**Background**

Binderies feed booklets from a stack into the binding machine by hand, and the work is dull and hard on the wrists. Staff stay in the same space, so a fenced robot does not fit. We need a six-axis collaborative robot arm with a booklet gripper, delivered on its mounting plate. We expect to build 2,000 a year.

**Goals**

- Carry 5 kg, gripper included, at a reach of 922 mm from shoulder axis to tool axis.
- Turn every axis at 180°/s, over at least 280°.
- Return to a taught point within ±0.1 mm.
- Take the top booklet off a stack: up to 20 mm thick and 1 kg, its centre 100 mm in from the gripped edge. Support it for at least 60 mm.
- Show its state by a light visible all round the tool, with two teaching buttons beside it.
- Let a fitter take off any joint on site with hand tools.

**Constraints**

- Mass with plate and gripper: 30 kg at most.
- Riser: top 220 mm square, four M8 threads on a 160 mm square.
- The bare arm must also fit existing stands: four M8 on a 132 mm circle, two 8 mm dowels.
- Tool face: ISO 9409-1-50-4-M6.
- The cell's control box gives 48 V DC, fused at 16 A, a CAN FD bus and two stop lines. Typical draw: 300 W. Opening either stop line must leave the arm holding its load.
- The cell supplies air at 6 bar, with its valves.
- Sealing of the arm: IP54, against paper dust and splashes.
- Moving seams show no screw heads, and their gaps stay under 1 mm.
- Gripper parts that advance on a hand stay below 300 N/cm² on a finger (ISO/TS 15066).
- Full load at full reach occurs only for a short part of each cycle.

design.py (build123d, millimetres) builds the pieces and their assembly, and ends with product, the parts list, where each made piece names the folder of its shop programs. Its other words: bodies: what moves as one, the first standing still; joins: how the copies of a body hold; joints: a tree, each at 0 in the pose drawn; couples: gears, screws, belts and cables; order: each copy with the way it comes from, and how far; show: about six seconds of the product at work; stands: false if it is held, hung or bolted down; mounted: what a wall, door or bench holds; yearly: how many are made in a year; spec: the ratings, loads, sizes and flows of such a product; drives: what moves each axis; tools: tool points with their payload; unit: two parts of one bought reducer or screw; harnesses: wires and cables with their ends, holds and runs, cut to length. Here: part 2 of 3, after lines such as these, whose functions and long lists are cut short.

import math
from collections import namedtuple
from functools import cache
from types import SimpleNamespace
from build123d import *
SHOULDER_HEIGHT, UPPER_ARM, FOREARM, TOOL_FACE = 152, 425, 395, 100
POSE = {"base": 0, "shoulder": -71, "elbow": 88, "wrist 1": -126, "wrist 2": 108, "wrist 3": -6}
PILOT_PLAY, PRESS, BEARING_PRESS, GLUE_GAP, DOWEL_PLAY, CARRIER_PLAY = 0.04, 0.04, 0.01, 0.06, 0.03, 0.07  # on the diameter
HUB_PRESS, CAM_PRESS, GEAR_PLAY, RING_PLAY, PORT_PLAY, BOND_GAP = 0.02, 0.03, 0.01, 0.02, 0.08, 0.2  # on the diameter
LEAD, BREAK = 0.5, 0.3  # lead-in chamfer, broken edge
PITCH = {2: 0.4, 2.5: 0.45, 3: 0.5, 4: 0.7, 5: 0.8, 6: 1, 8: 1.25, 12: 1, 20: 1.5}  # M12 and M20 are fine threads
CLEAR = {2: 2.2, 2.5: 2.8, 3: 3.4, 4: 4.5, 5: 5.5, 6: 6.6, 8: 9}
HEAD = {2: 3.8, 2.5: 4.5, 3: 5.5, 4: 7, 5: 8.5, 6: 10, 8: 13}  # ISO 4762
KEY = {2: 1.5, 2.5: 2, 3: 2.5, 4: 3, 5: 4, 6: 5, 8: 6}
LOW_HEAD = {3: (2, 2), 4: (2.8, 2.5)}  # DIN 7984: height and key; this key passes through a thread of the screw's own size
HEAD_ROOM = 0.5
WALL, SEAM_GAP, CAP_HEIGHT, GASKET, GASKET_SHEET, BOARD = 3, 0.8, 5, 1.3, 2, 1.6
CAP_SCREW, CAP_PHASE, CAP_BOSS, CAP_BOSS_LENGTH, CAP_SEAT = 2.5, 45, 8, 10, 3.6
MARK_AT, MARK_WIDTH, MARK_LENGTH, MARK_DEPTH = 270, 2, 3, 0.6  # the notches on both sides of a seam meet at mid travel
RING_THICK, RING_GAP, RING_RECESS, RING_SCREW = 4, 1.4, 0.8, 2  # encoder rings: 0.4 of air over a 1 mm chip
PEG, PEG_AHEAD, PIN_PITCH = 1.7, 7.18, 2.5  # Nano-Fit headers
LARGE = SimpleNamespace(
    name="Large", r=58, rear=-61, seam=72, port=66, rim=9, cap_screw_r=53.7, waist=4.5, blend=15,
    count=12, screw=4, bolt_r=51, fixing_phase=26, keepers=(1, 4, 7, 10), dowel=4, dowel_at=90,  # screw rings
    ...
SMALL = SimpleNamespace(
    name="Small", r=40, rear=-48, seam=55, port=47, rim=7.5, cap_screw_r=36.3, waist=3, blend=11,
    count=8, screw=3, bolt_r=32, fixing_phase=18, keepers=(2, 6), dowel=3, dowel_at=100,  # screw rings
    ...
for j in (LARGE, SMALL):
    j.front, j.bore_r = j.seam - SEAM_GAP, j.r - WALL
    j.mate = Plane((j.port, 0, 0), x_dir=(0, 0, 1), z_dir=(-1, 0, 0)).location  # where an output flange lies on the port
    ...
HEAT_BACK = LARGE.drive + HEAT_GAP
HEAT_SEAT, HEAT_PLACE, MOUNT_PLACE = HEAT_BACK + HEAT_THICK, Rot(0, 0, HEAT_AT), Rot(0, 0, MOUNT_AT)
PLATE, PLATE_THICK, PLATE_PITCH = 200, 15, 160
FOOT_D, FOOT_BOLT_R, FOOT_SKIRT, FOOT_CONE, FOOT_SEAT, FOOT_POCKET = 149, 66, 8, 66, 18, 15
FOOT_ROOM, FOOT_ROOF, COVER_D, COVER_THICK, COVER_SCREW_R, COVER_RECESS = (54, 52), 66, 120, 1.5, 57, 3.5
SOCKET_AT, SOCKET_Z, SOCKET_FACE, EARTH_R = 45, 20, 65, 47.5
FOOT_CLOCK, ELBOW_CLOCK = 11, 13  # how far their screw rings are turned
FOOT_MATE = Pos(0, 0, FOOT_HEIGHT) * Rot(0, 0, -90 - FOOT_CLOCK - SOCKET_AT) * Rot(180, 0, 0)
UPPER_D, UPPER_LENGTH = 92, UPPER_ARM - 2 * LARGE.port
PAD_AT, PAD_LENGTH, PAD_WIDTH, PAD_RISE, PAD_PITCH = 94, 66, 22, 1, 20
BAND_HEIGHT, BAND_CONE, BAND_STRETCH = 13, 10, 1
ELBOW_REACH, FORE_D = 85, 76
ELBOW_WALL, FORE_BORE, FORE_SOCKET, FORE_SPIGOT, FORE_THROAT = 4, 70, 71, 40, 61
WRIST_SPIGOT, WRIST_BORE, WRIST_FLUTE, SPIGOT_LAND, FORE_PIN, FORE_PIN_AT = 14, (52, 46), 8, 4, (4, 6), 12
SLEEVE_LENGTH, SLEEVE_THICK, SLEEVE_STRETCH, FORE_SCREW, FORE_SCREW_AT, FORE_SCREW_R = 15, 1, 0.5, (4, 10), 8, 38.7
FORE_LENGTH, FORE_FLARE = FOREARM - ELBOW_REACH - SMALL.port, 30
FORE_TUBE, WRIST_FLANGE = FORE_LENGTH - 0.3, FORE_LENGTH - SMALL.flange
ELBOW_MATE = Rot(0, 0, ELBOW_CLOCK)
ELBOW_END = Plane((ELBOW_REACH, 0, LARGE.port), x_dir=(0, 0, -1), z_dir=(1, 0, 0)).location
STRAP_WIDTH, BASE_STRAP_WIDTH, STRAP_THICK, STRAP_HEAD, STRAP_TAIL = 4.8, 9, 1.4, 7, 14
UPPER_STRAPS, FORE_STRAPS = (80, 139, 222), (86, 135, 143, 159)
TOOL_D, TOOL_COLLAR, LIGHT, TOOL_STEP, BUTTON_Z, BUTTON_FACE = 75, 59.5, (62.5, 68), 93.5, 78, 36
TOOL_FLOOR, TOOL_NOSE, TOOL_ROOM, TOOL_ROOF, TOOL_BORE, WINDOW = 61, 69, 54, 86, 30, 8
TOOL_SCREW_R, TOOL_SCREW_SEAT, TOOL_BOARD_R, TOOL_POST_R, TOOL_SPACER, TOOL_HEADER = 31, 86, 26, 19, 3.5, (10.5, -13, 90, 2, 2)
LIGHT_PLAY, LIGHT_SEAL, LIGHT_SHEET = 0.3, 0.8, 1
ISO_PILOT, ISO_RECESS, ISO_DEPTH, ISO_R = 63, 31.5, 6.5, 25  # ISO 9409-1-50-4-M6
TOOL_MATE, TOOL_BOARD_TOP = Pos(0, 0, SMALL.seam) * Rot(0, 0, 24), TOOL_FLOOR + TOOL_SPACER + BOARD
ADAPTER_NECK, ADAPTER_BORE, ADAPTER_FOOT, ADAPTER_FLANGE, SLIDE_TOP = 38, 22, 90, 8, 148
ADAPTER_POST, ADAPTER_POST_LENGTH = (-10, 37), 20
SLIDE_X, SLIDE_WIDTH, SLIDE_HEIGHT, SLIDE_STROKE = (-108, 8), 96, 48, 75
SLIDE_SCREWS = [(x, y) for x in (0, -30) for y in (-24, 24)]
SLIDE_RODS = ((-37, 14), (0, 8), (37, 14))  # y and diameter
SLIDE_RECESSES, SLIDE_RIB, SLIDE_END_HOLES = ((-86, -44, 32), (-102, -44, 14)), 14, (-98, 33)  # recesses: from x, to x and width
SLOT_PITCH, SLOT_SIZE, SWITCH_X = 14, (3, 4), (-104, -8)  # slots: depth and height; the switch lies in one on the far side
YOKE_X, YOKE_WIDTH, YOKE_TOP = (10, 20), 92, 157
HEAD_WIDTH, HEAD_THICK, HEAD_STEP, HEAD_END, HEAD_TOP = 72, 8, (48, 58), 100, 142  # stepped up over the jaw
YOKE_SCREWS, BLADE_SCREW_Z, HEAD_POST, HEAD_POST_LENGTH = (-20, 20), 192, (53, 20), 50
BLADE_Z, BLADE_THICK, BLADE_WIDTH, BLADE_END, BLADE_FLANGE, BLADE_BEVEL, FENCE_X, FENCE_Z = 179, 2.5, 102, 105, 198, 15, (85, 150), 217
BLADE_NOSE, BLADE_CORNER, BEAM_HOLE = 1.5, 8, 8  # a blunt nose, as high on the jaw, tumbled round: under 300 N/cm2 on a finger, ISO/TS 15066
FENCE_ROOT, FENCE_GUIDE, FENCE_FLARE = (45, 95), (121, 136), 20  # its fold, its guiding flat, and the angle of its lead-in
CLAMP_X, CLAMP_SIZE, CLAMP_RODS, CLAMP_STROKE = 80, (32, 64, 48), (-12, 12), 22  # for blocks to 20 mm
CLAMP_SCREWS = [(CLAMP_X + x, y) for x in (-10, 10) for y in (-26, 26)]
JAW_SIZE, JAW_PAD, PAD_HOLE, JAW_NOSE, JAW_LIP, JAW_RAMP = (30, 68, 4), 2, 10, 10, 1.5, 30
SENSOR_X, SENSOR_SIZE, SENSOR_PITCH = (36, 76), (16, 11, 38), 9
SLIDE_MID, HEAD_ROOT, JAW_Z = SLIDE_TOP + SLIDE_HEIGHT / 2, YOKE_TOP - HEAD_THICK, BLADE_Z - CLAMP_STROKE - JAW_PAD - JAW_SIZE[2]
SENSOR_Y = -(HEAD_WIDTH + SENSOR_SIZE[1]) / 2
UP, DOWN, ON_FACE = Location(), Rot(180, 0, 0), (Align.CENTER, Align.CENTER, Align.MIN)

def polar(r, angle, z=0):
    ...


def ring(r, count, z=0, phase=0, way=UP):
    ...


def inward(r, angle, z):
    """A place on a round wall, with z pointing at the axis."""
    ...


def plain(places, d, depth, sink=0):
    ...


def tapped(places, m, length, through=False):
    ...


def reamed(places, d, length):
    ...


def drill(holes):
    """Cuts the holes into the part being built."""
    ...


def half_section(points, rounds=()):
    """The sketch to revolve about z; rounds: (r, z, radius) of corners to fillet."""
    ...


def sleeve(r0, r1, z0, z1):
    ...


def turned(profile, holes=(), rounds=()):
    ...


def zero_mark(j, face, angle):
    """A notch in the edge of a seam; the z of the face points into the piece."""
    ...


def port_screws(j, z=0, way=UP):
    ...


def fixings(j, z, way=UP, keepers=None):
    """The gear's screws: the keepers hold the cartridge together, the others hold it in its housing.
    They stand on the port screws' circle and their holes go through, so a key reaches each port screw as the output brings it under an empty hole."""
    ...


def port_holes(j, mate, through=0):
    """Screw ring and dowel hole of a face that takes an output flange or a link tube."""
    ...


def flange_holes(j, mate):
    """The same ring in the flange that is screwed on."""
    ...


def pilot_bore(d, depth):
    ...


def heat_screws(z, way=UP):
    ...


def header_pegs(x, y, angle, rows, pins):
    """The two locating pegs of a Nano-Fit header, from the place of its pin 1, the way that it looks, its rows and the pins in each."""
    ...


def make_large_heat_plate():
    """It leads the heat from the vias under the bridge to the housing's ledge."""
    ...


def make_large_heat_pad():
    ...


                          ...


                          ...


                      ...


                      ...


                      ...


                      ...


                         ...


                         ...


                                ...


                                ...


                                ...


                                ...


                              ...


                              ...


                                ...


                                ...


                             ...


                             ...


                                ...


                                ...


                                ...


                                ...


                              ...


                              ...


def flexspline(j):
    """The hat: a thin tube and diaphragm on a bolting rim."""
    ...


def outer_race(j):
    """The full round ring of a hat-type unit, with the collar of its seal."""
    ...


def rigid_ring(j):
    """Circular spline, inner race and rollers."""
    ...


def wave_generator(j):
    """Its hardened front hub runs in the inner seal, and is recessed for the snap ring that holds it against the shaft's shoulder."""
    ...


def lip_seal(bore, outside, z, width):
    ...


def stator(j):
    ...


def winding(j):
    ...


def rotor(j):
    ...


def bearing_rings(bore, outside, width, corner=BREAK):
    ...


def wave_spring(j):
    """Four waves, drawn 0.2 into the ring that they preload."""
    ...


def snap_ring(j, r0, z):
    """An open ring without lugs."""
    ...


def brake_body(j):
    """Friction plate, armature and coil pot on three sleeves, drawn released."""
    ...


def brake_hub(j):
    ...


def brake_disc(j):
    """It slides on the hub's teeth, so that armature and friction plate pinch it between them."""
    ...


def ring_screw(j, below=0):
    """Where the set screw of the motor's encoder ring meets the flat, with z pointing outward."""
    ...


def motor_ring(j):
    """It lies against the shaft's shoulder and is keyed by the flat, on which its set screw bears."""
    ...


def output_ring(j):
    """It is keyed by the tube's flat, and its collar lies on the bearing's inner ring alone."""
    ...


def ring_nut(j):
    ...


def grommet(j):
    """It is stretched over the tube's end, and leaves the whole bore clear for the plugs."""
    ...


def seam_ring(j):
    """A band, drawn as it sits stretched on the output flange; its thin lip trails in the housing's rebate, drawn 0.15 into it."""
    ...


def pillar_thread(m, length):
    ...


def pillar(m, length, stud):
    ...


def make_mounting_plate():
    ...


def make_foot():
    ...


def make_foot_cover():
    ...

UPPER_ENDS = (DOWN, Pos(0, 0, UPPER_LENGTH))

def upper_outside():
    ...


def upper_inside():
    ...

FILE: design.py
def upper_pad():
    """The raised pad for a cable guide."""
    with BuildPart() as part:
        with BuildSketch(Plane.XZ.offset(UPPER_D / 2 - 3)):
            with Locations((0, PAD_AT)):
                RectangleRounded(PAD_WIDTH + 6, PAD_LENGTH + 6, 9)
        extrude(amount=3 + PAD_RISE, taper=37)
    return part.part


def upper_holes():
    return [h for end in UPPER_ENDS for h in flange_holes(LARGE, end)]


def pad_places():
    return [inward(UPPER_D / 2 + PAD_RISE, -90, PAD_AT + k * PAD_PITCH) for k in (-1, 0, 1)]


def pad_holes():
    return tapped(pad_places(), 3, 4.5, True)


def make_upper_arm_tube():
    pad = upper_pad()
    with BuildPart() as part:
        revolve(half_section(upper_outside() + upper_inside()), Axis.Z)
        add(pad)
        drill(upper_holes() + pad_holes())
    return part.part


def band_profile():
    r, flange, top = UPPER_D / 2 - BAND_STRETCH, LARGE.bore_r - 1.2 * BAND_STRETCH, BAND_HEIGHT + BAND_CONE
    return [(flange, 0), (LARGE.r, 0), (LARGE.r - 0.2, BAND_HEIGHT), (r + 2.3, top), (r, top), (r, top - 3), (flange, BAND_HEIGHT - 1.5)]


def make_band():
    return turned(band_profile(), rounds=[(LARGE.r, BAND_HEIGHT, 3)])


def bend(wall=0):
    """Circles that swing a quarter turn from the elbow's seam to the forearm, between a tight inner arc and a wide outer one."""
    circles = []
    for angle in range(0, 91, 15):
        c, s = math.cos(math.radians(angle)), math.sin(math.radians(angle))
        inner = Vector(ELBOW_REACH - (ELBOW_REACH - LARGE.r) * c, 0, (LARGE.port - FORE_D / 2) * s)
        outer = Vector(ELBOW_REACH - (ELBOW_REACH + LARGE.r) * c, 0, (LARGE.port + FORE_D / 2) * s)
        across = (inner - outer).normalized()
        circles.append(Wire.make_circle((inner - outer).length / 2 - wall, Plane((inner + outer) / 2, across, across.cross(Vector(0, 1, 0)))))
    return Solid.make_loft(circles)


def elbow_room():
    throat = turned([(0, -8), (FORE_THROAT / 2, -8), (FORE_THROAT / 2, FORE_SPIGOT + 5), (0, FORE_SPIGOT + 5)])
    with BuildPart() as part:
        add(bend(ELBOW_WALL))
        split(bisect_by=Plane.XY.offset(LARGE.port_flange - 1))
        split(bisect_by=Plane.YZ.offset(ELBOW_REACH - 5), keep=Keep.BOTTOM)
        with Locations((0, 0, -5)):
            Cylinder(LARGE.pilot / 2 - 1, LARGE.port_flange + 6, align=ON_FACE)
        with Locations(ELBOW_END):
            add(throat)
    return part.part


def fore_pins(r, z):
    """Two cross pins clock the forearm tube on the elbow and back up its bond."""
    return [inward(r, angle, z) for angle in (0, 180)]


def spigot_outside(root, tip):
    """From root to tip: a short land centres the tube, and the rest leaves the gap for the epoxy."""
    land, bond, onward = (FORE_SOCKET - PILOT_PLAY) / 2, (FORE_SOCKET - BOND_GAP) / 2, math.copysign(1, tip - root)
    return [(land, root), (land, root + onward * SPIGOT_LAND), (bond, root + onward * (SPIGOT_LAND + LEAD)), (bond, tip, LEAD)]


def elbow_holes():
    return reamed([ELBOW_END * p for p in fore_pins(FORE_SOCKET / 2, FORE_PIN_AT)], FORE_PIN[0], (FORE_SOCKET - FORE_THROAT) / 2 + 1)


def elbow_mark():
    return zero_mark(LARGE, UP, MARK_AT + 180)


def make_elbow_bend():
    spigot, room, pilot = turned([(0, 0), *spigot_outside(0, FORE_SPIGOT), (0, FORE_SPIGOT)]), elbow_room(), pilot_bore(LARGE.pilot, LARGE.spigot + 1)
    with BuildPart() as part:
        add(bend())
        with Locations(ELBOW_END):
            add(spigot)
        add(room, mode=Mode.SUBTRACT)
        add(pilot, mode=Mode.SUBTRACT)
        drill(port_holes(LARGE, ELBOW_MATE) + elbow_holes() + elbow_mark())
    return part.part


def fore_profile():
    socket, bore, wrist, seat, step = FORE_SOCKET / 2, FORE_BORE / 2, WRIST_FLANGE - WRIST_SPIGOT, SMALL.r - SLEEVE_THICK, FORE_LENGTH - SLEEVE_LENGTH
    return [(FORE_D / 2, 0, BREAK), (FORE_D / 2, FORE_LENGTH - FORE_FLARE), (SMALL.r, step - 1), (SMALL.r, step), (seat, step), (seat, FORE_TUBE, BREAK),
            (socket, FORE_TUBE, LEAD), (socket, wrist - 1), (bore, wrist - 2), (bore, FORE_SPIGOT + 2), (socket, FORE_SPIGOT + 1), (socket, 0, LEAD)]


def fore_screws(r):
    """They hold the wrist from outside, between the adapter's flutes."""
    return [inward(r, 360 * k / SMALL.count, FORE_LENGTH - FORE_SCREW_AT) for k in range(SMALL.count)]


def fore_holes():
    m, seat = FORE_SCREW[0], SMALL.r - SLEEVE_THICK
    return (reamed(fore_pins(SMALL.r, FORE_PIN_AT), FORE_PIN[0], SMALL.r - FORE_BORE / 2 + 1)
            + plain(fore_screws(seat), CLEAR[m], seat - FORE_BORE / 2, sink=2.24 * m + 2 * (seat - FORE_SCREW_R)))  # ISO 10642


def make_forearm_tube():
    return turned(fore_profile(), fore_holes())


def make_wrist_sleeve():
    """It covers and seals the forearm's screws, flush with the tube, and rolls back to free them."""
    return turned(sleeve(SMALL.r - SLEEVE_THICK - SLEEVE_STRETCH, SMALL.r, 0, SLEEVE_LENGTH))


def wrist_adapter_profile():
    pilot, spigot, tip, nose = (SMALL.pilot - PORT_PLAY) / 2, (FORE_SOCKET - PORT_PLAY) / 2, WRIST_FLANGE - WRIST_SPIGOT, FORE_LENGTH + SMALL.spigot
    return [(WRIST_BORE[0] / 2, tip, LEAD), (spigot, tip, LEAD), (spigot, FORE_LENGTH, BREAK), (pilot, FORE_LENGTH), (pilot, nose, LEAD),
            (WRIST_BORE[1] / 2, nose, LEAD), (WRIST_BORE[1] / 2, WRIST_FLANGE, LEAD), (WRIST_BORE[0] / 2, WRIST_FLANGE)]


def wrist_adapter_holes():
    return flange_holes(SMALL, Pos(0, 0, FORE_LENGTH))


def wrist_side_holes():
    return tapped(fore_screws(FORE_SOCKET / 2), FORE_SCREW[0], (FORE_SOCKET - WRIST_BORE[0]) / 2 + 1, True)


def make_wrist_adapter():
    """The plug in the forearm's end. It is screwed to the wrist in the open, and comes out of the tube with it."""
    with BuildPart() as part:
        revolve(half_section(wrist_adapter_profile()), Axis.Z)
        with BuildSketch(Plane.XY.offset(WRIST_FLANGE)):  # a flute for each screw and its driver
            with PolarLocations(SMALL.bolt_r + WRIST_FLUTE / 2, SMALL.count, 180 / SMALL.count):
                SlotCenterToCenter(WRIST_FLUTE, WRIST_FLUTE)
        extrude(amount=-WRIST_SPIGOT, mode=Mode.SUBTRACT)
        drill(wrist_adapter_holes() + wrist_side_holes())
    return part.part


# ---------------------------------------------------------------- tool end
def tool_ring_profile():
    z, pilot = SMALL.seam, SMALL.pilot / 2
    return [(TOOL_BORE / 2, z + 3), (pilot, z + 3), (pilot, z, LEAD), (SMALL.r, z), (SMALL.r, TOOL_COLLAR), (TOOL_D / 2, LIGHT[0] - 0.5), (TOOL_D / 2, LIGHT[0]),
            (TOOL_NOSE / 2, LIGHT[0], BREAK), (TOOL_NOSE / 2, TOOL_FLOOR), (TOOL_BORE / 2, TOOL_FLOOR, LEAD)]


def tool_screws(z):
    return ring(TOOL_SCREW_R, 8, z, 22.5, DOWN)


def tool_posts(z, way=UP):
    return ring(TOOL_POST_R, 4, z, 22.5, way)


def tool_ring_holes():
    thick = TOOL_FLOOR - SMALL.seam
    return port_holes(SMALL, TOOL_MATE, thick) + tapped(tool_screws(TOOL_FLOOR), 3, thick, True) + tapped(tool_posts(TOOL_FLOOR, DOWN), 2.5, thick - 3, True)


def tool_ring_mark():
    return zero_mark(SMALL, Pos(0, 0, SMALL.seam), MARK_AT)


def make_tool_ring():
    return turned(tool_ring_profile(), tool_ring_holes() + tool_ring_mark())


def light_ring_profile():
    return sleeve((TOOL_NOSE + LIGHT_PLAY) / 2, TOOL_D / 2, LIGHT[0] + LIGHT_SEAL, LIGHT[1] - LIGHT_SEAL)


def make_light_seal():
    return turned(sleeve((TOOL_NOSE + LIGHT_PLAY) / 2, TOOL_D / 2, 0, LIGHT_SHEET))  # drawn free: squeezed by a fifth


def make_light_ring():
    return turned(light_ring_profile())


def tool_flange_profile():
    nose, pilot, recess = (TOOL_NOSE - PILOT_PLAY) / 2, (ISO_PILOT - PILOT_PLAY) / 2, TOOL_FACE - ISO_DEPTH
    return [(0, TOOL_ROOF), (TOOL_ROOM / 2, TOOL_ROOF), (TOOL_ROOM / 2, TOOL_FLOOR), (nose, TOOL_FLOOR, LEAD), (nose, LIGHT[1]), (TOOL_D / 2, LIGHT[1]),
            (TOOL_D / 2, TOOL_STEP, LEAD), (pilot, TOOL_STEP), (pilot, TOOL_FACE, LEAD), (ISO_RECESS / 2, TOOL_FACE, LEAD), (ISO_RECESS / 2, recess), (0, recess)]


def tool_fittings(r):
    """The two teaching buttons and the tool socket."""
    return [inward(r, angle, BUTTON_Z) for angle in (-90, 90, 180)]


def tool_flange_holes():
    return (plain(tool_screws(TOOL_SCREW_SEAT), CLEAR[3], TOOL_SCREW_SEAT - TOOL_FLOOR + 0.5) + tapped(ring(ISO_R, 4, TOOL_FACE, 45, DOWN), 6, 9.6)
            + reamed([polar(ISO_R, -90, TOOL_FACE) * DOWN], 6, 6.5) + tapped(tool_fittings(BUTTON_FACE), 12, BUTTON_FACE - TOOL_ROOM / 2 + 1, True))


def tool_flange_seats():
    return plain(tool_screws(TOOL_FACE), HEAD[3] + HEAD_ROOM, TOOL_FACE - TOOL_SCREW_SEAT) + plain(tool_fittings(TOOL_D / 2 + 1), 15, TOOL_D / 2 + 1 - BUTTON_FACE)


def make_tool_flange():
    with BuildPart() as part:
        revolve(half_section(tool_flange_profile()), Axis.Z)
        with BuildSketch(Plane.XY.offset(TOOL_FLOOR)):  # a window for each lamp
            with PolarLocations(TOOL_SCREW_R, 8):
                Rectangle(12, WINDOW)
        extrude(amount=LIGHT[1] - TOOL_FLOOR - 1, mode=Mode.SUBTRACT)
        drill(tool_flange_holes() + tool_flange_seats())
    return part.part


def make_tool_board():
    with BuildPart() as part:
        with BuildSketch():
            Circle(TOOL_BOARD_R)
            Circle(SMALL.tube_bore / 2, mode=Mode.SUBTRACT)
            with Locations(*tool_posts(0)):
                Circle(2.7 / 2, mode=Mode.SUBTRACT)
            with Locations(*header_pegs(*TOOL_HEADER)):
                Circle(PEG / 2, mode=Mode.SUBTRACT)
        extrude(amount=BOARD)
    return part.part


def make_button():
    return turned([(0, -1.5), (4, -1.5), (4, -0.8), (4.8, -0.8), (4.8, -1.5), (7, -1.5, LEAD), (7, 0), (6, 0), (6, 11), (0, 11)])


def make_tool_socket():
    return turned([(0, -2), (4, -2), (4, 3), (5.2, 3), (5.2, -5), (7, -5, LEAD), (7, 0), (6, 0), (6, 11), (0, 11)], plain(ring(2.75, 8, -2), 0.8, 4))  # M12, eight poles


def make_base_socket():
    return turned([(0, -6), (8.5, -6), (8.5, -22), (10.5, -22, LEAD), (10.5, -12), (13, -12, 1), (13, 0), (10, 0), (10, 15), (0, 15)], plain(ring(5.5, 7, -6), 1.6, 5))


# ---------------------------------------------------------------- gripper
def adapter_profile():
    pilot, top, bore = (ISO_RECESS - PILOT_PLAY) / 2, TOOL_FACE - 4, ADAPTER_BORE / 2
    z0, z1 = TOOL_FACE + ADAPTER_FLANGE, SLIDE_TOP - ADAPTER_FLANGE
    return [(bore, top), (pilot, top, LEAD), (pilot, TOOL_FACE), (ISO_PILOT / 2, TOOL_FACE, LEAD), (ISO_PILOT / 2, z0), (ADAPTER_NECK / 2, z0),
            (ADAPTER_NECK / 2, z1), (ADAPTER_FOOT / 2, z1), (ADAPTER_FOOT / 2, SLIDE_TOP, LEAD), (bore, SLIDE_TOP)]


def slide_screws(z, way=UP):
    return [Pos(x, y, z) * way for x, y in SLIDE_SCREWS]


def adapter_holes():
    return (plain(ring(ISO_R, 4, TOOL_FACE, 45), CLEAR[6], ADAPTER_FLANGE + 0.5) + reamed([polar(ISO_R, -90, TOOL_FACE)], 6 + DOWEL_PLAY, ADAPTER_FLANGE + 1)
            + plain(ring(ISO_R, 4, SLIDE_TOP, 45, DOWN), HEAD[6] + 1, ADAPTER_FLANGE + 0.5)
            + plain(slide_screws(SLIDE_TOP, DOWN), CLEAR[5], ADAPTER_FLANGE + 0.5) + tapped([Pos(*ADAPTER_POST, SLIDE_TOP) * DOWN], 5, ADAPTER_FLANGE, True))


def make_gripper_adapter():
    return turned(adapter_profile(), adapter_holes())


ALONG_X, ALONG_Y = Rot(0, 90, 0), Rot(-90, 0, 0)
SLIDE_PORTS = [Pos(SLIDE_X[0], -18, SLIDE_MID + 8) * ALONG_X, Pos(-60, SLIDE_WIDTH / 2, SLIDE_TOP + 8) * ALONG_Y * DOWN]  # out and home
SWITCH = Pos(SWITCH_X[1], SLIDE_WIDTH / 2, SLIDE_MID - SLOT_PITCH / 2)
CLAMP_TOP = HEAD_TOP - CLAMP_SIZE[2]
CLAMP_PORT = Pos(CLAMP_X, CLAMP_SIZE[1] / 2, CLAMP_TOP + 7) * ALONG_Y * DOWN
SENSORS = [Pos(x, SENSOR_Y, z + HEAD_THICK / 2) for x, z in zip(SENSOR_X, (HEAD_ROOT, HEAD_TOP))]


def make_slide_body():
    length = SLIDE_X[1] - SLIDE_X[0]
    with BuildPart() as part:
        with BuildSketch(Plane.YZ.offset(SLIDE_X[0])):
            with Locations((0, SLIDE_MID)):
                RectangleRounded(SLIDE_WIDTH, SLIDE_HEIGHT, 2)
                with GridLocations(SLIDE_WIDTH, SLOT_PITCH, 2, 2):  # switch slots
                    Rectangle(2 * SLOT_SIZE[0], SLOT_SIZE[1], mode=Mode.SUBTRACT)
        extrude(amount=length)
        with BuildSketch(Plane.XY.offset(SLIDE_TOP)):  # two recesses, which narrow to pass the end holes
            for x0, x1, width in SLIDE_RECESSES:
                with Locations((x0, SLIDE_RIB / 2)):
                    RectangleRounded(x1 - x0, width, 5, align=Align.MIN)
            mirror(about=Plane.XZ)
        extrude(amount=4, mode=Mode.SUBTRACT)
        drill([h for y, d in SLIDE_RODS for h in plain([Pos(SLIDE_X[0] + 10, y, SLIDE_MID) * ALONG_X], d + 0.06, length)])
        drill(plain(slide_screws(SLIDE_TOP), 5, 10) + plain(SLIDE_PORTS, 5, 6))
        drill(plain([Pos(SLIDE_END_HOLES[0], side * SLIDE_END_HOLES[1], SLIDE_TOP) for side in (-1, 1)], 9, 6))
    return part.part


def make_slide_switch():
    with BuildPart() as part:
        Box(SWITCH_X[1] - SWITCH_X[0], *SLOT_SIZE, align=(Align.MAX, Align.MAX, Align.CENTER))
    return part.part


def yoke_screws(x, z):
    return [Pos(x, y, z) * ALONG_X for y in YOKE_SCREWS]


def head_screws(z):
    return [Pos(sum(YOKE_X) / 2 + 0.5, y, z) for y in YOKE_SCREWS]


def make_slide_yoke():
    with BuildPart() as part:
        with Locations((sum(YOKE_X) / 2, 0, YOKE_TOP)):
            Box(YOKE_X[1] - YOKE_X[0], YOKE_WIDTH, BLADE_FLANGE - YOKE_TOP, align=ON_FACE)
        for y, d in SLIDE_RODS:
            with Locations(Pos(SLIDE_X[0] + 10, y, SLIDE_MID) * ALONG_X):
                Cylinder(d / 2, YOKE_X[0] - SLIDE_X[0] - 10, align=ON_FACE)
        drill(plain(head_screws(YOKE_TOP), 4, 12) + plain(yoke_screws(YOKE_X[0], BLADE_SCREW_Z), 4, 10))
    return part.part


def sensor_screws(side, sensors=SENSORS):
    """On the sensors' outer (-1) or inner (1) face."""
    return [place * Pos(k * SENSOR_PITCH / 2, side * SENSOR_SIZE[1] / 2) * ALONG_Y for place in sensors for k in (-1, 1)]


def head_holes():
    return (tapped([Pos(x, y, HEAD_TOP) for x, y in CLAMP_SCREWS], 4, HEAD_THICK, True) + plain([Pos(CLAMP_X, y, HEAD_TOP) for y in CLAMP_RODS], 10, HEAD_THICK + 0.5)
            + plain(head_screws(HEAD_ROOT), CLEAR[4], HEAD_THICK + 0.5, sink=9) + tapped(sensor_screws(1), 3, 7) + tapped([Pos(*HEAD_POST, HEAD_TOP)], 5, 9.5))


def make_head_plate():
    under = HEAD_TOP + HEAD_THICK
    with BuildPart() as part:
        with BuildSketch(Plane.XZ):
            Polygon((YOKE_X[0], HEAD_ROOT), (HEAD_STEP[0], HEAD_ROOT), (HEAD_STEP[0], HEAD_TOP), (HEAD_END, HEAD_TOP),
                    (HEAD_END, under), (HEAD_STEP[1], under), (HEAD_STEP[1], YOKE_TOP), (YOKE_X[0], YOKE_TOP), align=None)
        extrude(amount=HEAD_WIDTH / 2, both=True)
        drill(head_holes())
    return part.part


def fence_line():
    """The middle of the fence's sheet, seen along z. Its fold lies outboard of the stack; it jogs in to the guiding flat and flares out at the front."""
    jog, slope, guide = 2 * BLADE_THICK, math.tan(math.radians(FENCE_FLARE)), -(BLADE_WIDTH + BLADE_THICK) / 2
    return [(FENCE_ROOT[1], guide - jog), (FENCE_GUIDE[0] - jog / slope, guide - jog), (FENCE_GUIDE[0], guide), (FENCE_GUIDE[1], guide),
            (FENCE_X[1], guide - (FENCE_X[1] - FENCE_GUIDE[1]) * slope)]


def make_blade():
    """One stroke and 10 mm long beyond its flange, so that the booklet comes to lie under both sensors; without one they look through the two holes."""
    t, half = BLADE_THICK, BLADE_WIDTH / 2
    with BuildPart() as part:
        with BuildSketch(Plane.XZ) as side:  # blade and its mounting flange
            Polygon((YOKE_X[1], BLADE_Z), (BLADE_END - (t - BLADE_NOSE) / math.tan(math.radians(BLADE_BEVEL)), BLADE_Z), (BLADE_END, BLADE_Z + t - BLADE_NOSE), (BLADE_END, BLADE_Z + t),
                    (YOKE_X[1] + t, BLADE_Z + t), (YOKE_X[1] + t, BLADE_FLANGE), (YOKE_X[1], BLADE_FLANGE), align=None)
            for k in (0, 1):
                fillet(side.vertices().sort_by_distance((YOKE_X[1] + k * t, BLADE_Z + k * t))[0], (2 - k) * t)
        extrude(amount=half, both=True)
        with BuildSketch(Plane.XY.offset(BLADE_Z)):  # the two leading corners
            with Locations((BLADE_END, 0)):
                Rectangle(2 * BLADE_CORNER, BLADE_WIDTH + 2)
                RectangleRounded(4 * BLADE_CORNER, BLADE_WIDTH, BLADE_CORNER, align=(Align.MAX, Align.CENTER), mode=Mode.SUBTRACT)
        extrude(amount=t, mode=Mode.SUBTRACT)
        with BuildSketch(Plane.YZ.offset(FENCE_ROOT[0])) as fold:  # the fence that runs along the stack's side
            y = -half - 3 * t
            Polygon((y, BLADE_Z), (-half, BLADE_Z), (-half, BLADE_Z + t), (y + t, BLADE_Z + t), (y + t, FENCE_Z), (y, FENCE_Z), align=None)
            for k in (0, 1):
                fillet(fold.vertices().sort_by_distance((y + k * t, BLADE_Z + k * t))[0], (2 - k) * t)
        extrude(amount=FENCE_ROOT[1] - FENCE_ROOT[0])
        with Locations((FENCE_X[0], y, BLADE_FLANGE)):
            Box(FENCE_X[0] - FENCE_ROOT[0], t, FENCE_Z - BLADE_FLANGE, align=(Align.MAX, Align.MIN, Align.MIN), mode=Mode.SUBTRACT)
        with BuildSketch(Plane.XY.offset(FENCE_Z)):
            with BuildLine():
                FilletPolyline(fence_line(), radius=1.5 * t)
            trace(line_width=t)
        extrude(amount=FENCE_Z - BLADE_Z - 3 * t, dir=(0, 0, -1))
        drill(plain(yoke_screws(YOKE_X[1], BLADE_SCREW_Z), CLEAR[4], t) + plain([Pos(x, SENSOR_Y, BLADE_Z) for x in SENSOR_X], BEAM_HOLE, t))
    return part.part


def make_clamp_body():
    with BuildPart() as part:
        with Locations((CLAMP_X, 0, CLAMP_TOP)):
            Box(*CLAMP_SIZE, align=ON_FACE)
        chamfer(part.edges().filter_by(Axis.Z), 2)
        drill(plain([Pos(x, y, CLAMP_TOP) for x, y in CLAMP_SCREWS], CLEAR[4], CLAMP_SIZE[2]) + plain([CLAMP_PORT], 5, 6)
              + plain([Pos(CLAMP_X, y, CLAMP_TOP + 4) for y in CLAMP_RODS], 8.06, CLAMP_SIZE[2]))
        with Locations((CLAMP_X, 0, CLAMP_TOP + 4)):
            Box(4.1, CLAMP_RODS[1] - CLAMP_RODS[0], 4 + CLAMP_STROKE + 2, align=ON_FACE, mode=Mode.SUBTRACT)
    return part.part


def make_clamp_rods():
    top = CLAMP_TOP + 4
    with BuildPart() as part:
        with Locations(*[(CLAMP_X, y, top) for y in CLAMP_RODS]):
            Cylinder(4, JAW_Z - top, align=ON_FACE)
        with Locations((CLAMP_X, 0, top)):
            Box(4, CLAMP_RODS[1] - CLAMP_RODS[0], 4, align=ON_FACE)
        drill(plain([Pos(CLAMP_X, y, JAW_Z) * DOWN for y in CLAMP_RODS], 4, 10))
    return part.part


def jaw_holes():
    return plain([Pos(CLAMP_X, y, JAW_Z + JAW_SIZE[2]) * DOWN for y in CLAMP_RODS], CLEAR[4], JAW_SIZE[2] + 0.5, sink=9)


def make_jaw():
    """A ramped nose stands ahead of the pad and leads the booklet under it."""
    back, front, seat = CLAMP_X - JAW_SIZE[0] / 2, CLAMP_X + JAW_SIZE[0] / 2, JAW_Z + JAW_SIZE[2]
    tip, ramp = front + JAW_NOSE, (JAW_SIZE[2] + JAW_LIP - BLADE_NOSE) / math.tan(math.radians(JAW_RAMP))
    with BuildPart() as part:
        with BuildSketch(Plane.XZ):
            Polygon((back, JAW_Z), (tip, JAW_Z), (tip, JAW_Z + BLADE_NOSE), (tip - ramp, seat + JAW_LIP), (front, seat + JAW_LIP), (front, seat), (back, seat), align=None)
        extrude(amount=JAW_SIZE[1] / 2, both=True)
        drill(jaw_holes())
    return part.part

def make_jaw_pad():
    with BuildPart() as part:
        with BuildSketch(Plane.XY.offset(JAW_Z + JAW_SIZE[2])):
            with Locations((CLAMP_X, 0)):
                RectangleRounded(*JAW_SIZE[:2], 4)
        extrude(amount=JAW_PAD)
        drill(plain([h.place * DOWN for h in jaw_holes()], PAD_HOLE, JAW_PAD))
    return part.part


def make_sensor():
    with BuildPart() as part:
        with Locations((0, 0, HEAD_THICK / 2 - SENSOR_SIZE[2])):
            Box(*SENSOR_SIZE, align=ON_FACE)
        chamfer(part.edges().filter_by(Axis.Y).group_by(Axis.Z)[0], 3)
        drill(plain(sensor_screws(-1, [UP]), 3.2, SENSOR_SIZE[1]))
    return part.part


def make_air_fitting():
    return turned([(1.25, -14), (3.5, -14), (3.5, -12), (4.5, -12, LEAD), (4.5, 0), (2.5, 0), (2.5, 4), (1.25, 4)])  # M5, for 4 mm hose


def strap(d, pad=0, width=STRAP_WIDTH, tail=0):
    """A cable tie drawn tight round a link, and over its pad if it has one; the head is on +x, with what is left of the tail."""
    with BuildSketch() as link:
        Circle(d / 2 - 0.02)
        if pad:
            Polygon((0.4 * d, -0.29 * d), (d / 2 + pad, -PAD_WIDTH / 2), (d / 2 + pad, PAD_WIDTH / 2), (0.4 * d, 0.29 * d), align=None)
    with BuildPart() as part:
        with BuildSketch():
            offset(link.sketch, STRAP_THICK)
            with Locations((d / 2 + STRAP_HEAD / 2 - 1, 0)):
                RectangleRounded(STRAP_HEAD, STRAP_HEAD + 2, 1)
                Rectangle(STRAP_HEAD / 2 + tail, STRAP_THICK, align=(Align.MIN, Align.CENTER))
            add(link.sketch, mode=Mode.SUBTRACT)
        extrude(amount=width / 2, both=True)
    return part.part


# ---------------------------------------------------------------- standard parts
def socket_screw(m, length, head, top, key):
    with BuildPart() as part:
        revolve(half_section([(0, -length), (m / 2, -length, 0.12 * m), *head, (0, top)]), Axis.Z)
        with BuildSketch(Plane.XY.offset(top)):
            RegularPolygon(key / 2, 6, major_radius=False)
        extrude(amount=-0.55 * (top or m * 0.7), mode=Mode.SUBTRACT)
    return part.part


@cache
def cap_screw(m, length):
    return socket_screw(m, length, [(m / 2, 0), (HEAD[m] / 2, 0), (HEAD[m] / 2, m, 0.1 * m)], m, KEY[m])


@cache
def low_screw(m, length):
    top, key = LOW_HEAD[m]
    return socket_screw(m, length, [(m / 2, 0), (HEAD[m] / 2, 0), (HEAD[m] / 2, top, 0.1 * m)], top, key)


@cache
def button_screw(m, length):
    r, top = 0.95 * m, 0.55 * m
    return socket_screw(m, length, [(m / 2, 0), (r, 0), (r, 0.15 * top), (0.9 * r, 0.42 * top), (0.7 * r, 0.75 * top), (0.42 * r, top)], top, 0.62 * m)


@cache
def sunk_screw(m, length):
    return socket_screw(m, length, [(m / 2, -0.62 * m), (1.12 * m, 0)], 0, 0.62 * m)


@cache
def grub_screw(m, length):
    return socket_screw(m, length, [(m / 2, 0)], 0, m / 2)


@cache
def dowel(d, length):
    return turned([(0, 0), (d / 2, 0, 0.1 * d), (d / 2, length, 0.1 * d), (0, length)])


def kit(j):
    """The bought pieces of one joint size."""
    (inner, outer), (tube_inner, tube_outer) = bearing_rings(*j.bearing), bearing_rings(*j.tube_bearing, 0.2)
    return SimpleNamespace(
        flexspline=flexspline(j), outer_race=outer_race(j), rigid_ring=rigid_ring(j), wave_generator=wave_generator(j),
        output_seal=lip_seal(j.ring_d, 2 * j.collar_r - 3, j.gear_front - j.ring_length, j.seal), shaft_seal=lip_seal(j.seal_bore - 0.1, j.seal_d, j.shaft_seal, j.seal),
        inner_seal=lip_seal(*j.inner_seal, 0, j.seal), stator=stator(j), winding=winding(j), rotor=rotor(j), inner=inner, outer=outer, tube_inner=tube_inner, tube_outer=tube_outer,
        shaft_ring=snap_ring(j, j.grooves[0] / 2, j.lip), bore_ring=snap_ring(j, j.grooves[1] / 2 - j.snap[1], j.front_bearing - j.snap[0]),
        cam_ring=snap_ring(j, j.cam_groove / 2, j.cam_front), wave_spring=wave_spring(j), brake_body=brake_body(j), brake_hub=brake_hub(j), brake_disc=brake_disc(j),
        motor_ring=motor_ring(j), output_ring=output_ring(j), ring_nut=ring_nut(j), grommet=grommet(j), seam_ring=seam_ring(j),
        tier=pillar(j.pillar_screw, j.tier, j.tier_stud), **{use: pillar(j.pillar_screw, getattr(j, use), 2 * j.pillar_screw) for use in ("pillar", "post")})


# ---------------------------------------------------------------- where the links stand
FOOT = Pos(0, 0, PLATE_THICK) * Rot(0, 0, SOCKET_AT)
OUT1 = FOOT * FOOT_MATE * Pos(0, 0, -LARGE.seam)
CASE1 = OUT1 * Rot(0, 0, -FOOT_CLOCK - POSE["base"])
OUT2 = CASE1 * LARGE.mate * Pos(0, 0, -LARGE.seam)
CASE2 = OUT2 * Rot(0, 0, POSE["shoulder"] - 90)
UPPER = CASE2 * LARGE.mate * DOWN
CASE3 = UPPER * UPPER_ENDS[1] * LARGE.mate.inverse()
OUT3 = CASE3 * Rot(0, 0, POSE["elbow"] - 180 + ELBOW_CLOCK)
ELBOW = OUT3 * Pos(0, 0, LARGE.seam) * ELBOW_MATE.inverse()
FORE = ELBOW * ELBOW_END
CASE4 = FORE * Pos(0, 0, FORE_LENGTH) * SMALL.mate.inverse()
OUT4 = CASE4 * Rot(0, 0, 90 - POSE["wrist 1"])
CASE5 = OUT4 * Pos(0, 0, SMALL.seam) * SMALL.mate.inverse()
OUT5 = CASE5 * Rot(0, 0, POSE["wrist 2"] - 180)
CASE6 = OUT5 * Pos(0, 0, SMALL.seam) * SMALL.mate.inverse()
TOOL = CASE6 * Rot(0, 0, POSE["wrist 3"])
OUT6 = TOOL * TOOL_MATE * Pos(0, 0, -SMALL.seam)
LARGE.cases, LARGE.outputs = (CASE1, CASE2, CASE3), (OUT1, OUT2, OUT3)
SMALL.cases, SMALL.outputs = (CASE4, CASE5, CASE6), (OUT4, OUT5, OUT6)
for j in (LARGE, SMALL):
    j.cap, j.bearings = Pos(0, 0, j.rear) * DOWN, [Pos(0, 0, j.front_bearing), Pos(0, 0, j.rear_bearing)]
    j.ports = [out * Pos(0, 0, j.seam) for out in j.outputs]
    j.rings = [Pos(0, 0, j.reader + RING_GAP), Pos(0, 0, j.reader - BOARD - RING_GAP) * DOWN]  # the motor's and the output's, with the board between them
    j.ring_screw = j.rings[0] * ring_screw(j, RING_PLAY) * Pos(0, 0, 4)
    j.tie_posts = [polar(j.pillar_r, angle, j.drive - BOARD) for angle in j.posts]  # they hold the drive board in place of screws
    j.board_screws = [polar(j.pillar_r, angle, j.drive - BOARD) * DOWN for angle in range(0, 360, 90) if angle not in j.posts]
FORE_PINS = fore_pins(FORE_D / 2, FORE_PIN_AT)
LARGE.ports += [UPPER * end for end in UPPER_ENDS]
SMALL.ports += [FORE * Pos(0, 0, FORE_LENGTH)]
BASE_STRAP, WRIST_STRAP = CASE1 * Pos(0, 0, LARGE.front - BASE_STRAP_WIDTH / 2), CASE5 * Pos(0, 0, SMALL.front - STRAP_WIDTH / 2)


def each(frames, piece, places=(UP,)):
    return [frame * place * piece for frame in frames for place in places]


def point(frame, x=0, y=0, z=0):
    return [round(v, 3) for v in (frame * Pos(x, y, z)).position]


def way(frame, x=0, y=0, z=1):
    return [round(v, 6) for v in (frame * Pos(x, y, z)).position - frame.position]


if __name__ == "__main__":
    large, small = kit(LARGE), kit(SMALL)
    assembly = Compound(children=[
        Location() * make_mounting_plate(),  # Mounting plate-1
        FOOT * make_foot(),  # Foot-1
        *each([FOOT], cap_screw(8, 30), ring(FOOT_BOLT_R, 4, FOOT_SEAT, 45)),  # Foot bolt
        *each([FOOT], dowel(8, 20), ring(FOOT_BOLT_R, 2, -10.5, 90)),  # Foot dowel
        FOOT * Pos(0, 0, COVER_RECESS - COVER_THICK) * make_foot_cover(),  # Foot cover-1
        *each([FOOT], button_screw(3, 6), ring(COVER_SCREW_R, 4, COVER_RECESS - COVER_THICK, 22, DOWN)),  # Cover screw
        FOOT * inward(SOCKET_FACE, 0, SOCKET_Z) * make_base_socket(),  # Base socket-1
        FOOT * polar(EARTH_R, 90, FOOT_ROOF - 0.8) * DOWN * cap_screw(3, 6),  # Earth screw-1
        FOOT * Pos(EARTH_R, 0, FOOT_ROOF) * large.pillar,  # Tie pillar-1
        UPPER * make_upper_arm_tube(),  # Upper arm tube-1
        *each(LARGE.ports[3:], cap_screw(LARGE.screw, LARGE.lengths["port"]), port_screws(LARGE, -LARGE.flange, DOWN)),  # Upper arm screw
        *each(LARGE.ports[3:], make_band(), [DOWN]),  # Band
        *each([UPPER], grub_screw(3, 4), [p * DOWN for p in pad_places()]),  # Blanking screw
        ELBOW * make_elbow_bend(),  # Elbow bend-1
        FORE * make_forearm_tube(),  # Forearm tube-1
        *each([FORE], dowel(*FORE_PIN), FORE_PINS),  # Forearm pin
        FORE * make_wrist_adapter(),  # Wrist adapter-1
        *each(SMALL.ports[3:], cap_screw(SMALL.screw, SMALL.lengths["port"]), port_screws(SMALL, -SMALL.flange, DOWN)),  # Wrist screw
        *each([FORE], sunk_screw(*FORE_SCREW), [p * DOWN for p in fore_screws(FORE_SCREW_R)]),  # Forearm screw
        FORE * Pos(0, 0, FORE_LENGTH - SLEEVE_LENGTH) * make_wrist_sleeve(),  # Wrist sleeve-1
        *each(LARGE.cases, make_large_housing()),  # Large housing
        *each(LARGE.cases, make_large_rim(), [LARGE.cap]),  # Large rim
        *each(LARGE.cases, make_large_lid(), [LARGE.cap]),  # Large lid
        *each(LARGE.cases, make_large_gasket(), [LARGE.cap * Pos(0, 0, (GASKET - GASKET_SHEET) / 2)]),  # Large gasket
        *each(LARGE.cases, button_screw(CAP_SCREW, 8), [LARGE.cap * p for p in ring(LARGE.cap_screw_r, 4, CAP_SEAT, CAP_PHASE)]),  # Large rim screw
        *each(LARGE.cases, make_large_motor_carrier()),  # Large motor carrier
        *each(LARGE.cases, large.stator),  # Large stator
        *each(LARGE.cases, large.winding),  # Large winding
        *each(LARGE.cases, large.rotor),  # Large rotor
        *each(LARGE.cases, make_large_rotor_shaft()),  # Large rotor shaft
        *each(LARGE.cases, large.inner, LARGE.bearings),  # Large bearing inner ring
        *each(LARGE.cases, large.outer, LARGE.bearings),  # Large bearing outer ring
        *each(LARGE.cases, large.wave_spring),  # Large wave spring
        *each(LARGE.cases, make_large_bearing_plate()),  # Large bearing plate
        *each(LARGE.cases, large.bore_ring),  # Large bore snap ring
        *each(LARGE.cases, large.shaft_ring),  # Large shaft snap ring
        *each(LARGE.cases, large.shaft_seal),  # Large shaft seal
        *each(LARGE.cases, large.flexspline),  # Large flexspline
        *each(LARGE.cases, large.outer_race),  # Large crossed roller race
        *each(LARGE.cases, large.output_seal),  # Large output seal
        *each(LARGE.cases, large.wave_generator),  # Large wave generator
        *each(LARGE.cases, large.cam_ring),  # Large hub snap ring
        *each(LARGE.outputs, large.rigid_ring),  # Large circular spline
        *each(LARGE.outputs, make_large_output_flange()),  # Large output flange
        *each(LARGE.outputs, large.inner_seal, [Pos(0, 0, LARGE.gear_front + LARGE.seal) * DOWN]),  # Large inner seal
        *each(LARGE.outputs, make_large_cable_tube()),  # Large cable tube
        *each(LARGE.outputs, large.grommet, [Pos(0, 0, LARGE.tube_front), Pos(0, 0, LARGE.tube_back) * DOWN]),  # Large grommet
        *each(LARGE.outputs, large.seam_ring),  # Large seam ring
        *each(LARGE.cases, large.brake_body),  # Large brake body
        *each(LARGE.cases, large.brake_hub),  # Large brake hub
        *each(LARGE.cases, large.brake_disc),  # Large brake disc
        *each(LARGE.cases, large.motor_ring, LARGE.rings[:1]),  # Large motor encoder ring
        *each(LARGE.outputs, large.output_ring, LARGE.rings[1:]),  # Large output encoder ring
        *each(LARGE.outputs, large.ring_nut, [Pos(0, 0, LARGE.nut_seat) * DOWN]),  # Large ring nut
        *each(LARGE.cases, grub_screw(RING_SCREW, 4), [LARGE.ring_screw]),  # Large ring screw
        *each(LARGE.cases, large.tube_inner, [Pos(0, 0, LARGE.tail_bearing)]),  # Large tube bearing inner ring
        *each(LARGE.cases, large.tube_outer, [Pos(0, 0, LARGE.tail_bearing)]),  # Large tube bearing outer ring
        *each(LARGE.cases, large.pillar, ring(LARGE.pillar_r, 4, LARGE.back)),  # Large pillar
        *each(LARGE.cases, make_large_encoder_mount(), [MOUNT_PLACE]),  # Large encoder mount
        *each(LARGE.cases, make_large_reading_board(), [MOUNT_PLACE * Pos(0, 0, LARGE.reader - BOARD)]),  # Large reading board
        *each(LARGE.cases, large.tier, ring(LARGE.pillar_r, 4, LARGE.reader - BOARD)),  # Large short pillar
        *each(LARGE.cases, make_large_heat_plate(), [HEAT_PLACE]),  # Large heat plate
        *each(LARGE.cases, make_large_heat_pad(), [HEAT_PLACE]),  # Large heat pad
        *each(LARGE.cases, cap_screw(3, 10), heat_screws(HEAT_BACK, DOWN)),  # Large heat screw
        *each(LARGE.cases, make_large_drive_board(), [Pos(0, 0, LARGE.drive) * DOWN]),  # Large drive board
        *each(LARGE.cases, cap_screw(LARGE.pillar_screw, LARGE.lengths["board"]), LARGE.board_screws),  # Large board screw
        *each(LARGE.cases, large.post, LARGE.tie_posts),  # Large tie post
        *each(LARGE.cases, cap_screw(LARGE.brake_screw, LARGE.lengths["brake"]), ring(LARGE.brake_r, 3, LARGE.brake_seat, 60, DOWN)),  # Large brake screw
        *each(LARGE.cases, cap_screw(LARGE.screw, LARGE.lengths["keeper"]), fixings(LARGE, LARGE.web[1], DOWN, True)),  # Large carrier screw
        *each(LARGE.cases, cap_screw(LARGE.screw, LARGE.lengths["housing"]), fixings(LARGE, LARGE.web[0], DOWN, False)),  # Large housing screw
        *each(LARGE.outputs, cap_screw(LARGE.screw, LARGE.lengths["ring"]), ring(LARGE.ring_bolt_r, LARGE.ring_count, LARGE.ring_seat)),  # Large output screw
        *each(LARGE.outputs, low_screw(LARGE.screw, LARGE.lengths["port"]), port_screws(LARGE, LARGE.seam - LARGE.flange, DOWN)),  # Large port screw
        *each(LARGE.ports, dowel(LARGE.dowel, LARGE.lengths["dowel"]), [polar(LARGE.bolt_r, LARGE.dowel_at, 0.5 - LARGE.lengths["dowel"] / 2)]),  # Large dowel
        *each(SMALL.cases, make_small_housing()),  # Small housing
        *each(SMALL.cases, make_small_rim(), [SMALL.cap]),  # Small rim
        *each(SMALL.cases, make_small_lid(), [SMALL.cap]),  # Small lid
        *each(SMALL.cases, make_small_gasket(), [SMALL.cap * Pos(0, 0, (GASKET - GASKET_SHEET) / 2)]),  # Small gasket
        *each(SMALL.cases, button_screw(CAP_SCREW, 8), [SMALL.cap * p for p in ring(SMALL.cap_screw_r, 4, CAP_SEAT, CAP_PHASE)]),  # Small rim screw
        *each(SMALL.cases, make_small_motor_carrier()),  # Small motor carrier
        *each(SMALL.cases, small.stator),  # Small stator
        *each(SMALL.cases, small.winding),  # Small winding
        *each(SMALL.cases, small.rotor),  # Small rotor
        *each(SMALL.cases, make_small_rotor_shaft()),  # Small rotor shaft
        *each(SMALL.cases, small.inner, SMALL.bearings),  # Small bearing inner ring
        *each(SMALL.cases, small.outer, SMALL.bearings),  # Small bearing outer ring
        *each(SMALL.cases, small.wave_spring),  # Small wave spring
        *each(SMALL.cases, make_small_bearing_plate()),  # Small bearing plate
        *each(SMALL.cases, small.bore_ring),  # Small bore snap ring
        *each(SMALL.cases, small.shaft_ring),  # Small shaft snap ring
        *each(SMALL.cases, small.shaft_seal),  # Small shaft seal
        *each(SMALL.cases, small.flexspline),  # Small flexspline
        *each(SMALL.cases, small.outer_race),  # Small crossed roller race
        *each(SMALL.cases, small.output_seal),  # Small output seal
        *each(SMALL.cases, small.wave_generator),  # Small wave generator
        *each(SMALL.cases, small.cam_ring),  # Small hub snap ring
        *each(SMALL.outputs, small.rigid_ring),  # Small circular spline
        *each(SMALL.outputs, make_small_output_flange()),  # Small output flange
        *each(SMALL.outputs, small.inner_seal, [Pos(0, 0, SMALL.gear_front + SMALL.seal) * DOWN]),  # Small inner seal
        *each(SMALL.outputs, make_small_cable_tube()),  # Small cable tube
        *each(SMALL.outputs, small.grommet, [Pos(0, 0, SMALL.tube_front), Pos(0, 0, SMALL.tube_back) * DOWN]),  # Small grommet
        *each(SMALL.outputs, small.seam_ring),  # Small seam ring
        *each(SMALL.cases, small.brake_body),  # Small brake body
        *each(SMALL.cases, small.brake_hub),  # Small brake hub
        *each(SMALL.cases, small.brake_disc),  # Small brake disc
        *each(SMALL.cases, small.motor_ring, SMALL.rings[:1]),  # Small motor encoder ring
        *each(SMALL.outputs, small.output_ring, SMALL.rings[1:]),  # Small output encoder ring
        *each(SMALL.outputs, small.ring_nut, [Pos(0, 0, SMALL.nut_seat) * DOWN]),  # Small ring nut
        *each(SMALL.cases, grub_screw(RING_SCREW, 4), [SMALL.ring_screw]),  # Small ring screw
        *each(SMALL.cases, small.tube_inner, [Pos(0, 0, SMALL.tail_bearing)]),  # Small tube bearing inner ring
        *each(SMALL.cases, small.tube_outer, [Pos(0, 0, SMALL.tail_bearing)]),  # Small tube bearing outer ring
        *each(SMALL.cases, small.pillar, ring(SMALL.pillar_r, 4, SMALL.back)),  # Small pillar
        *each(SMALL.cases, make_small_encoder_mount(), [MOUNT_PLACE]),  # Small encoder mount
        *each(SMALL.cases, make_small_reading_board(), [MOUNT_PLACE * Pos(0, 0, SMALL.reader - BOARD)]),  # Small reading board
        *each(SMALL.cases, small.tier, ring(SMALL.pillar_r, 4, SMALL.reader - BOARD)),  # Small short pillar
        *each(SMALL.cases, make_small_drive_board(), [Pos(0, 0, SMALL.drive) * DOWN]),  # Small drive board
        *each(SMALL.cases, cap_screw(SMALL.pillar_screw, SMALL.lengths["board"]), SMALL.board_screws),  # Small board screw
        *each(SMALL.cases, small.post, SMALL.tie_posts),  # Small tie post
        *each(SMALL.cases, cap_screw(SMALL.brake_screw, SMALL.lengths["brake"]), ring(SMALL.brake_r, 3, SMALL.brake_seat, 60, DOWN)),  # Small brake screw
        *each(SMALL.cases, cap_screw(SMALL.screw, SMALL.lengths["keeper"]), fixings(SMALL, SMALL.web[1], DOWN, True)),  # Small carrier screw
        *each(SMALL.cases, cap_screw(SMALL.screw, SMALL.lengths["housing"]), fixings(SMALL, SMALL.web[0], DOWN, False)),  # Small housing screw
        *each(SMALL.outputs, cap_screw(SMALL.screw, SMALL.lengths["ring"]), ring(SMALL.ring_bolt_r, SMALL.ring_count, SMALL.ring_seat)),  # Small output screw
        *each(SMALL.outputs, low_screw(SMALL.screw, SMALL.lengths["port"]), port_screws(SMALL, SMALL.seam - SMALL.flange, DOWN)),  # Small port screw
        *each(SMALL.ports, dowel(SMALL.dowel, SMALL.lengths["dowel"]), [polar(SMALL.bolt_r, SMALL.dowel_at, 0.5 - SMALL.lengths["dowel"] / 2)]),  # Small dowel
        TOOL * make_tool_ring(),  # Tool ring-1
        TOOL * make_light_ring(),  # Light ring-1
        *each([TOOL], make_light_seal(), [Pos(0, 0, LIGHT[0]), Pos(0, 0, LIGHT[1] - LIGHT_SEAL)]),  # Light seal
        TOOL * make_tool_flange(),  # Tool flange-1
        *each([TOOL], cap_screw(3, 30), [p * DOWN for p in tool_screws(TOOL_SCREW_SEAT)]),  # Tool flange screw
        *each([TOOL], turned(sleeve(1.35, 2.5, 0, TOOL_SPACER)), tool_posts(TOOL_FLOOR)),  # Tool board spacer
        TOOL * Pos(0, 0, TOOL_FLOOR + TOOL_SPACER) * make_tool_board(),  # Tool board-1
        *each([TOOL], button_screw(2.5, 8), tool_posts(TOOL_BOARD_TOP)[1:]),  # Tool board screw
        TOOL * tool_posts(TOOL_BOARD_TOP, DOWN)[0] * pillar(2.5, 15, 8),  # Tool tie post-1
        *each([TOOL], make_button(), tool_fittings(BUTTON_FACE)[:2]),  # Teach button
        TOOL * tool_fittings(BUTTON_FACE)[2] * make_tool_socket(),  # Tool socket-1
        TOOL * make_gripper_adapter(),  # Gripper adapter-1
        TOOL * Pos(*ADAPTER_POST, SLIDE_TOP - ADAPTER_FLANGE) * pillar(5, ADAPTER_POST_LENGTH, 7),  # Adapter tie post-1
        TOOL * polar(ISO_R, -90, TOOL_FACE - 6.5) * dowel(6, 12),  # Tool dowel-1
        *each([TOOL], cap_screw(6, 16), ring(ISO_R, 4, TOOL_FACE + ADAPTER_FLANGE, 45)),  # Adapter screw
        TOOL * make_slide_body(),  # Slide cylinder-1
        TOOL * make_slide_yoke(),  # Slide yoke-1
        *each([TOOL], cap_screw(5, 16), slide_screws(SLIDE_TOP - ADAPTER_FLANGE, DOWN)),  # Slide screw
        TOOL * SWITCH * make_slide_switch(),  # Slide switch-1
        TOOL * make_head_plate(),  # Head plate-1
        *each([TOOL], sunk_screw(4, 16), [p * DOWN for p in head_screws(HEAD_ROOT)]),  # Head screw
        TOOL * Pos(*HEAD_POST, HEAD_TOP) * pillar(5, HEAD_POST_LENGTH, 7),  # Head tie post-1
        TOOL * make_blade(),  # Blade-1
        *each([TOOL], button_screw(4, 10), yoke_screws(YOKE_X[1] + BLADE_THICK, BLADE_SCREW_Z)),  # Blade screw
        TOOL * make_clamp_body(),  # Clamp cylinder-1
        TOOL * make_clamp_rods(),  # Clamp rods-1
        *each([TOOL], cap_screw(4, 55), [Pos(x, y, CLAMP_TOP) * DOWN for x, y in CLAMP_SCREWS]),  # Clamp screw
        TOOL * make_jaw(),  # Jaw-1
        TOOL * make_jaw_pad(),  # Jaw pad-1
        *each([TOOL], sunk_screw(4, 12), [Pos(CLAMP_X, y, JAW_Z + JAW_SIZE[2]) for y in CLAMP_RODS]),  # Jaw screw
        *each([TOOL], make_sensor(), SENSORS),  # Paper sensor
        *each([TOOL], button_screw(3, 16), [p * DOWN for p in sensor_screws(-1)]),  # Sensor screw
        *each([TOOL], make_air_fitting(), SLIDE_PORTS),  # Throttle fitting
        TOOL * CLAMP_PORT * make_air_fitting(),  # Air fitting-1
        BASE_STRAP * Rot(0, 0, 170) * strap(2 * LARGE.r, width=BASE_STRAP_WIDTH),  # Base strap-1
        *each([UPPER], strap(UPPER_D), [Pos(0, 0, z) * Rot(0, 0, -90) for z in UPPER_STRAPS[1:]]),  # Upper arm strap
        UPPER * Pos(0, 0, UPPER_STRAPS[0]) * Rot(0, 0, -90) * strap(UPPER_D, PAD_RISE),  # Pad strap-1
        *each([FORE], strap(FORE_D, tail=STRAP_TAIL), [Pos(0, 0, z) * Rot(0, 0, -100) for z in FORE_STRAPS]),  # Forearm strap
        WRIST_STRAP * Rot(0, 0, -100) * strap(2 * SMALL.r),  # Wrist strap-1
    ])

# ---------------------------------------------------------------- pieces
CAST, BAR, WHITE = "aluminium A356", "aluminium 6061-T6", "#f1f0ec paint"


def made(name, material, finish, **more):
    return {name: {"folder": name.lower().replace(" ", "_"), "material": material, "finish": finish, **more}}


def bought(name, what, material, finish, grams, **more):
    return {name: {"bought": what, "material": material, "finish": finish, "grams": grams, **more}}


def threads(places, m, length, male=False, pitch=None):
    return [{"male": male, "d": m, "pitch": pitch or PITCH[m], "from": point(p), "to": point(p, z=length)} for p in places]


def bought_pillar(name, m, length, stud):
    return bought(name, f"hexagonal brass pillar M{m} x {length}, male-female, stud {stud} long", "brass C360", "brass", round(m * m * length / 60, 1),
                  threads=threads([UP], m, stud, True) + threads([Pos(0, 0, -length)], m, pillar_thread(m, length)))
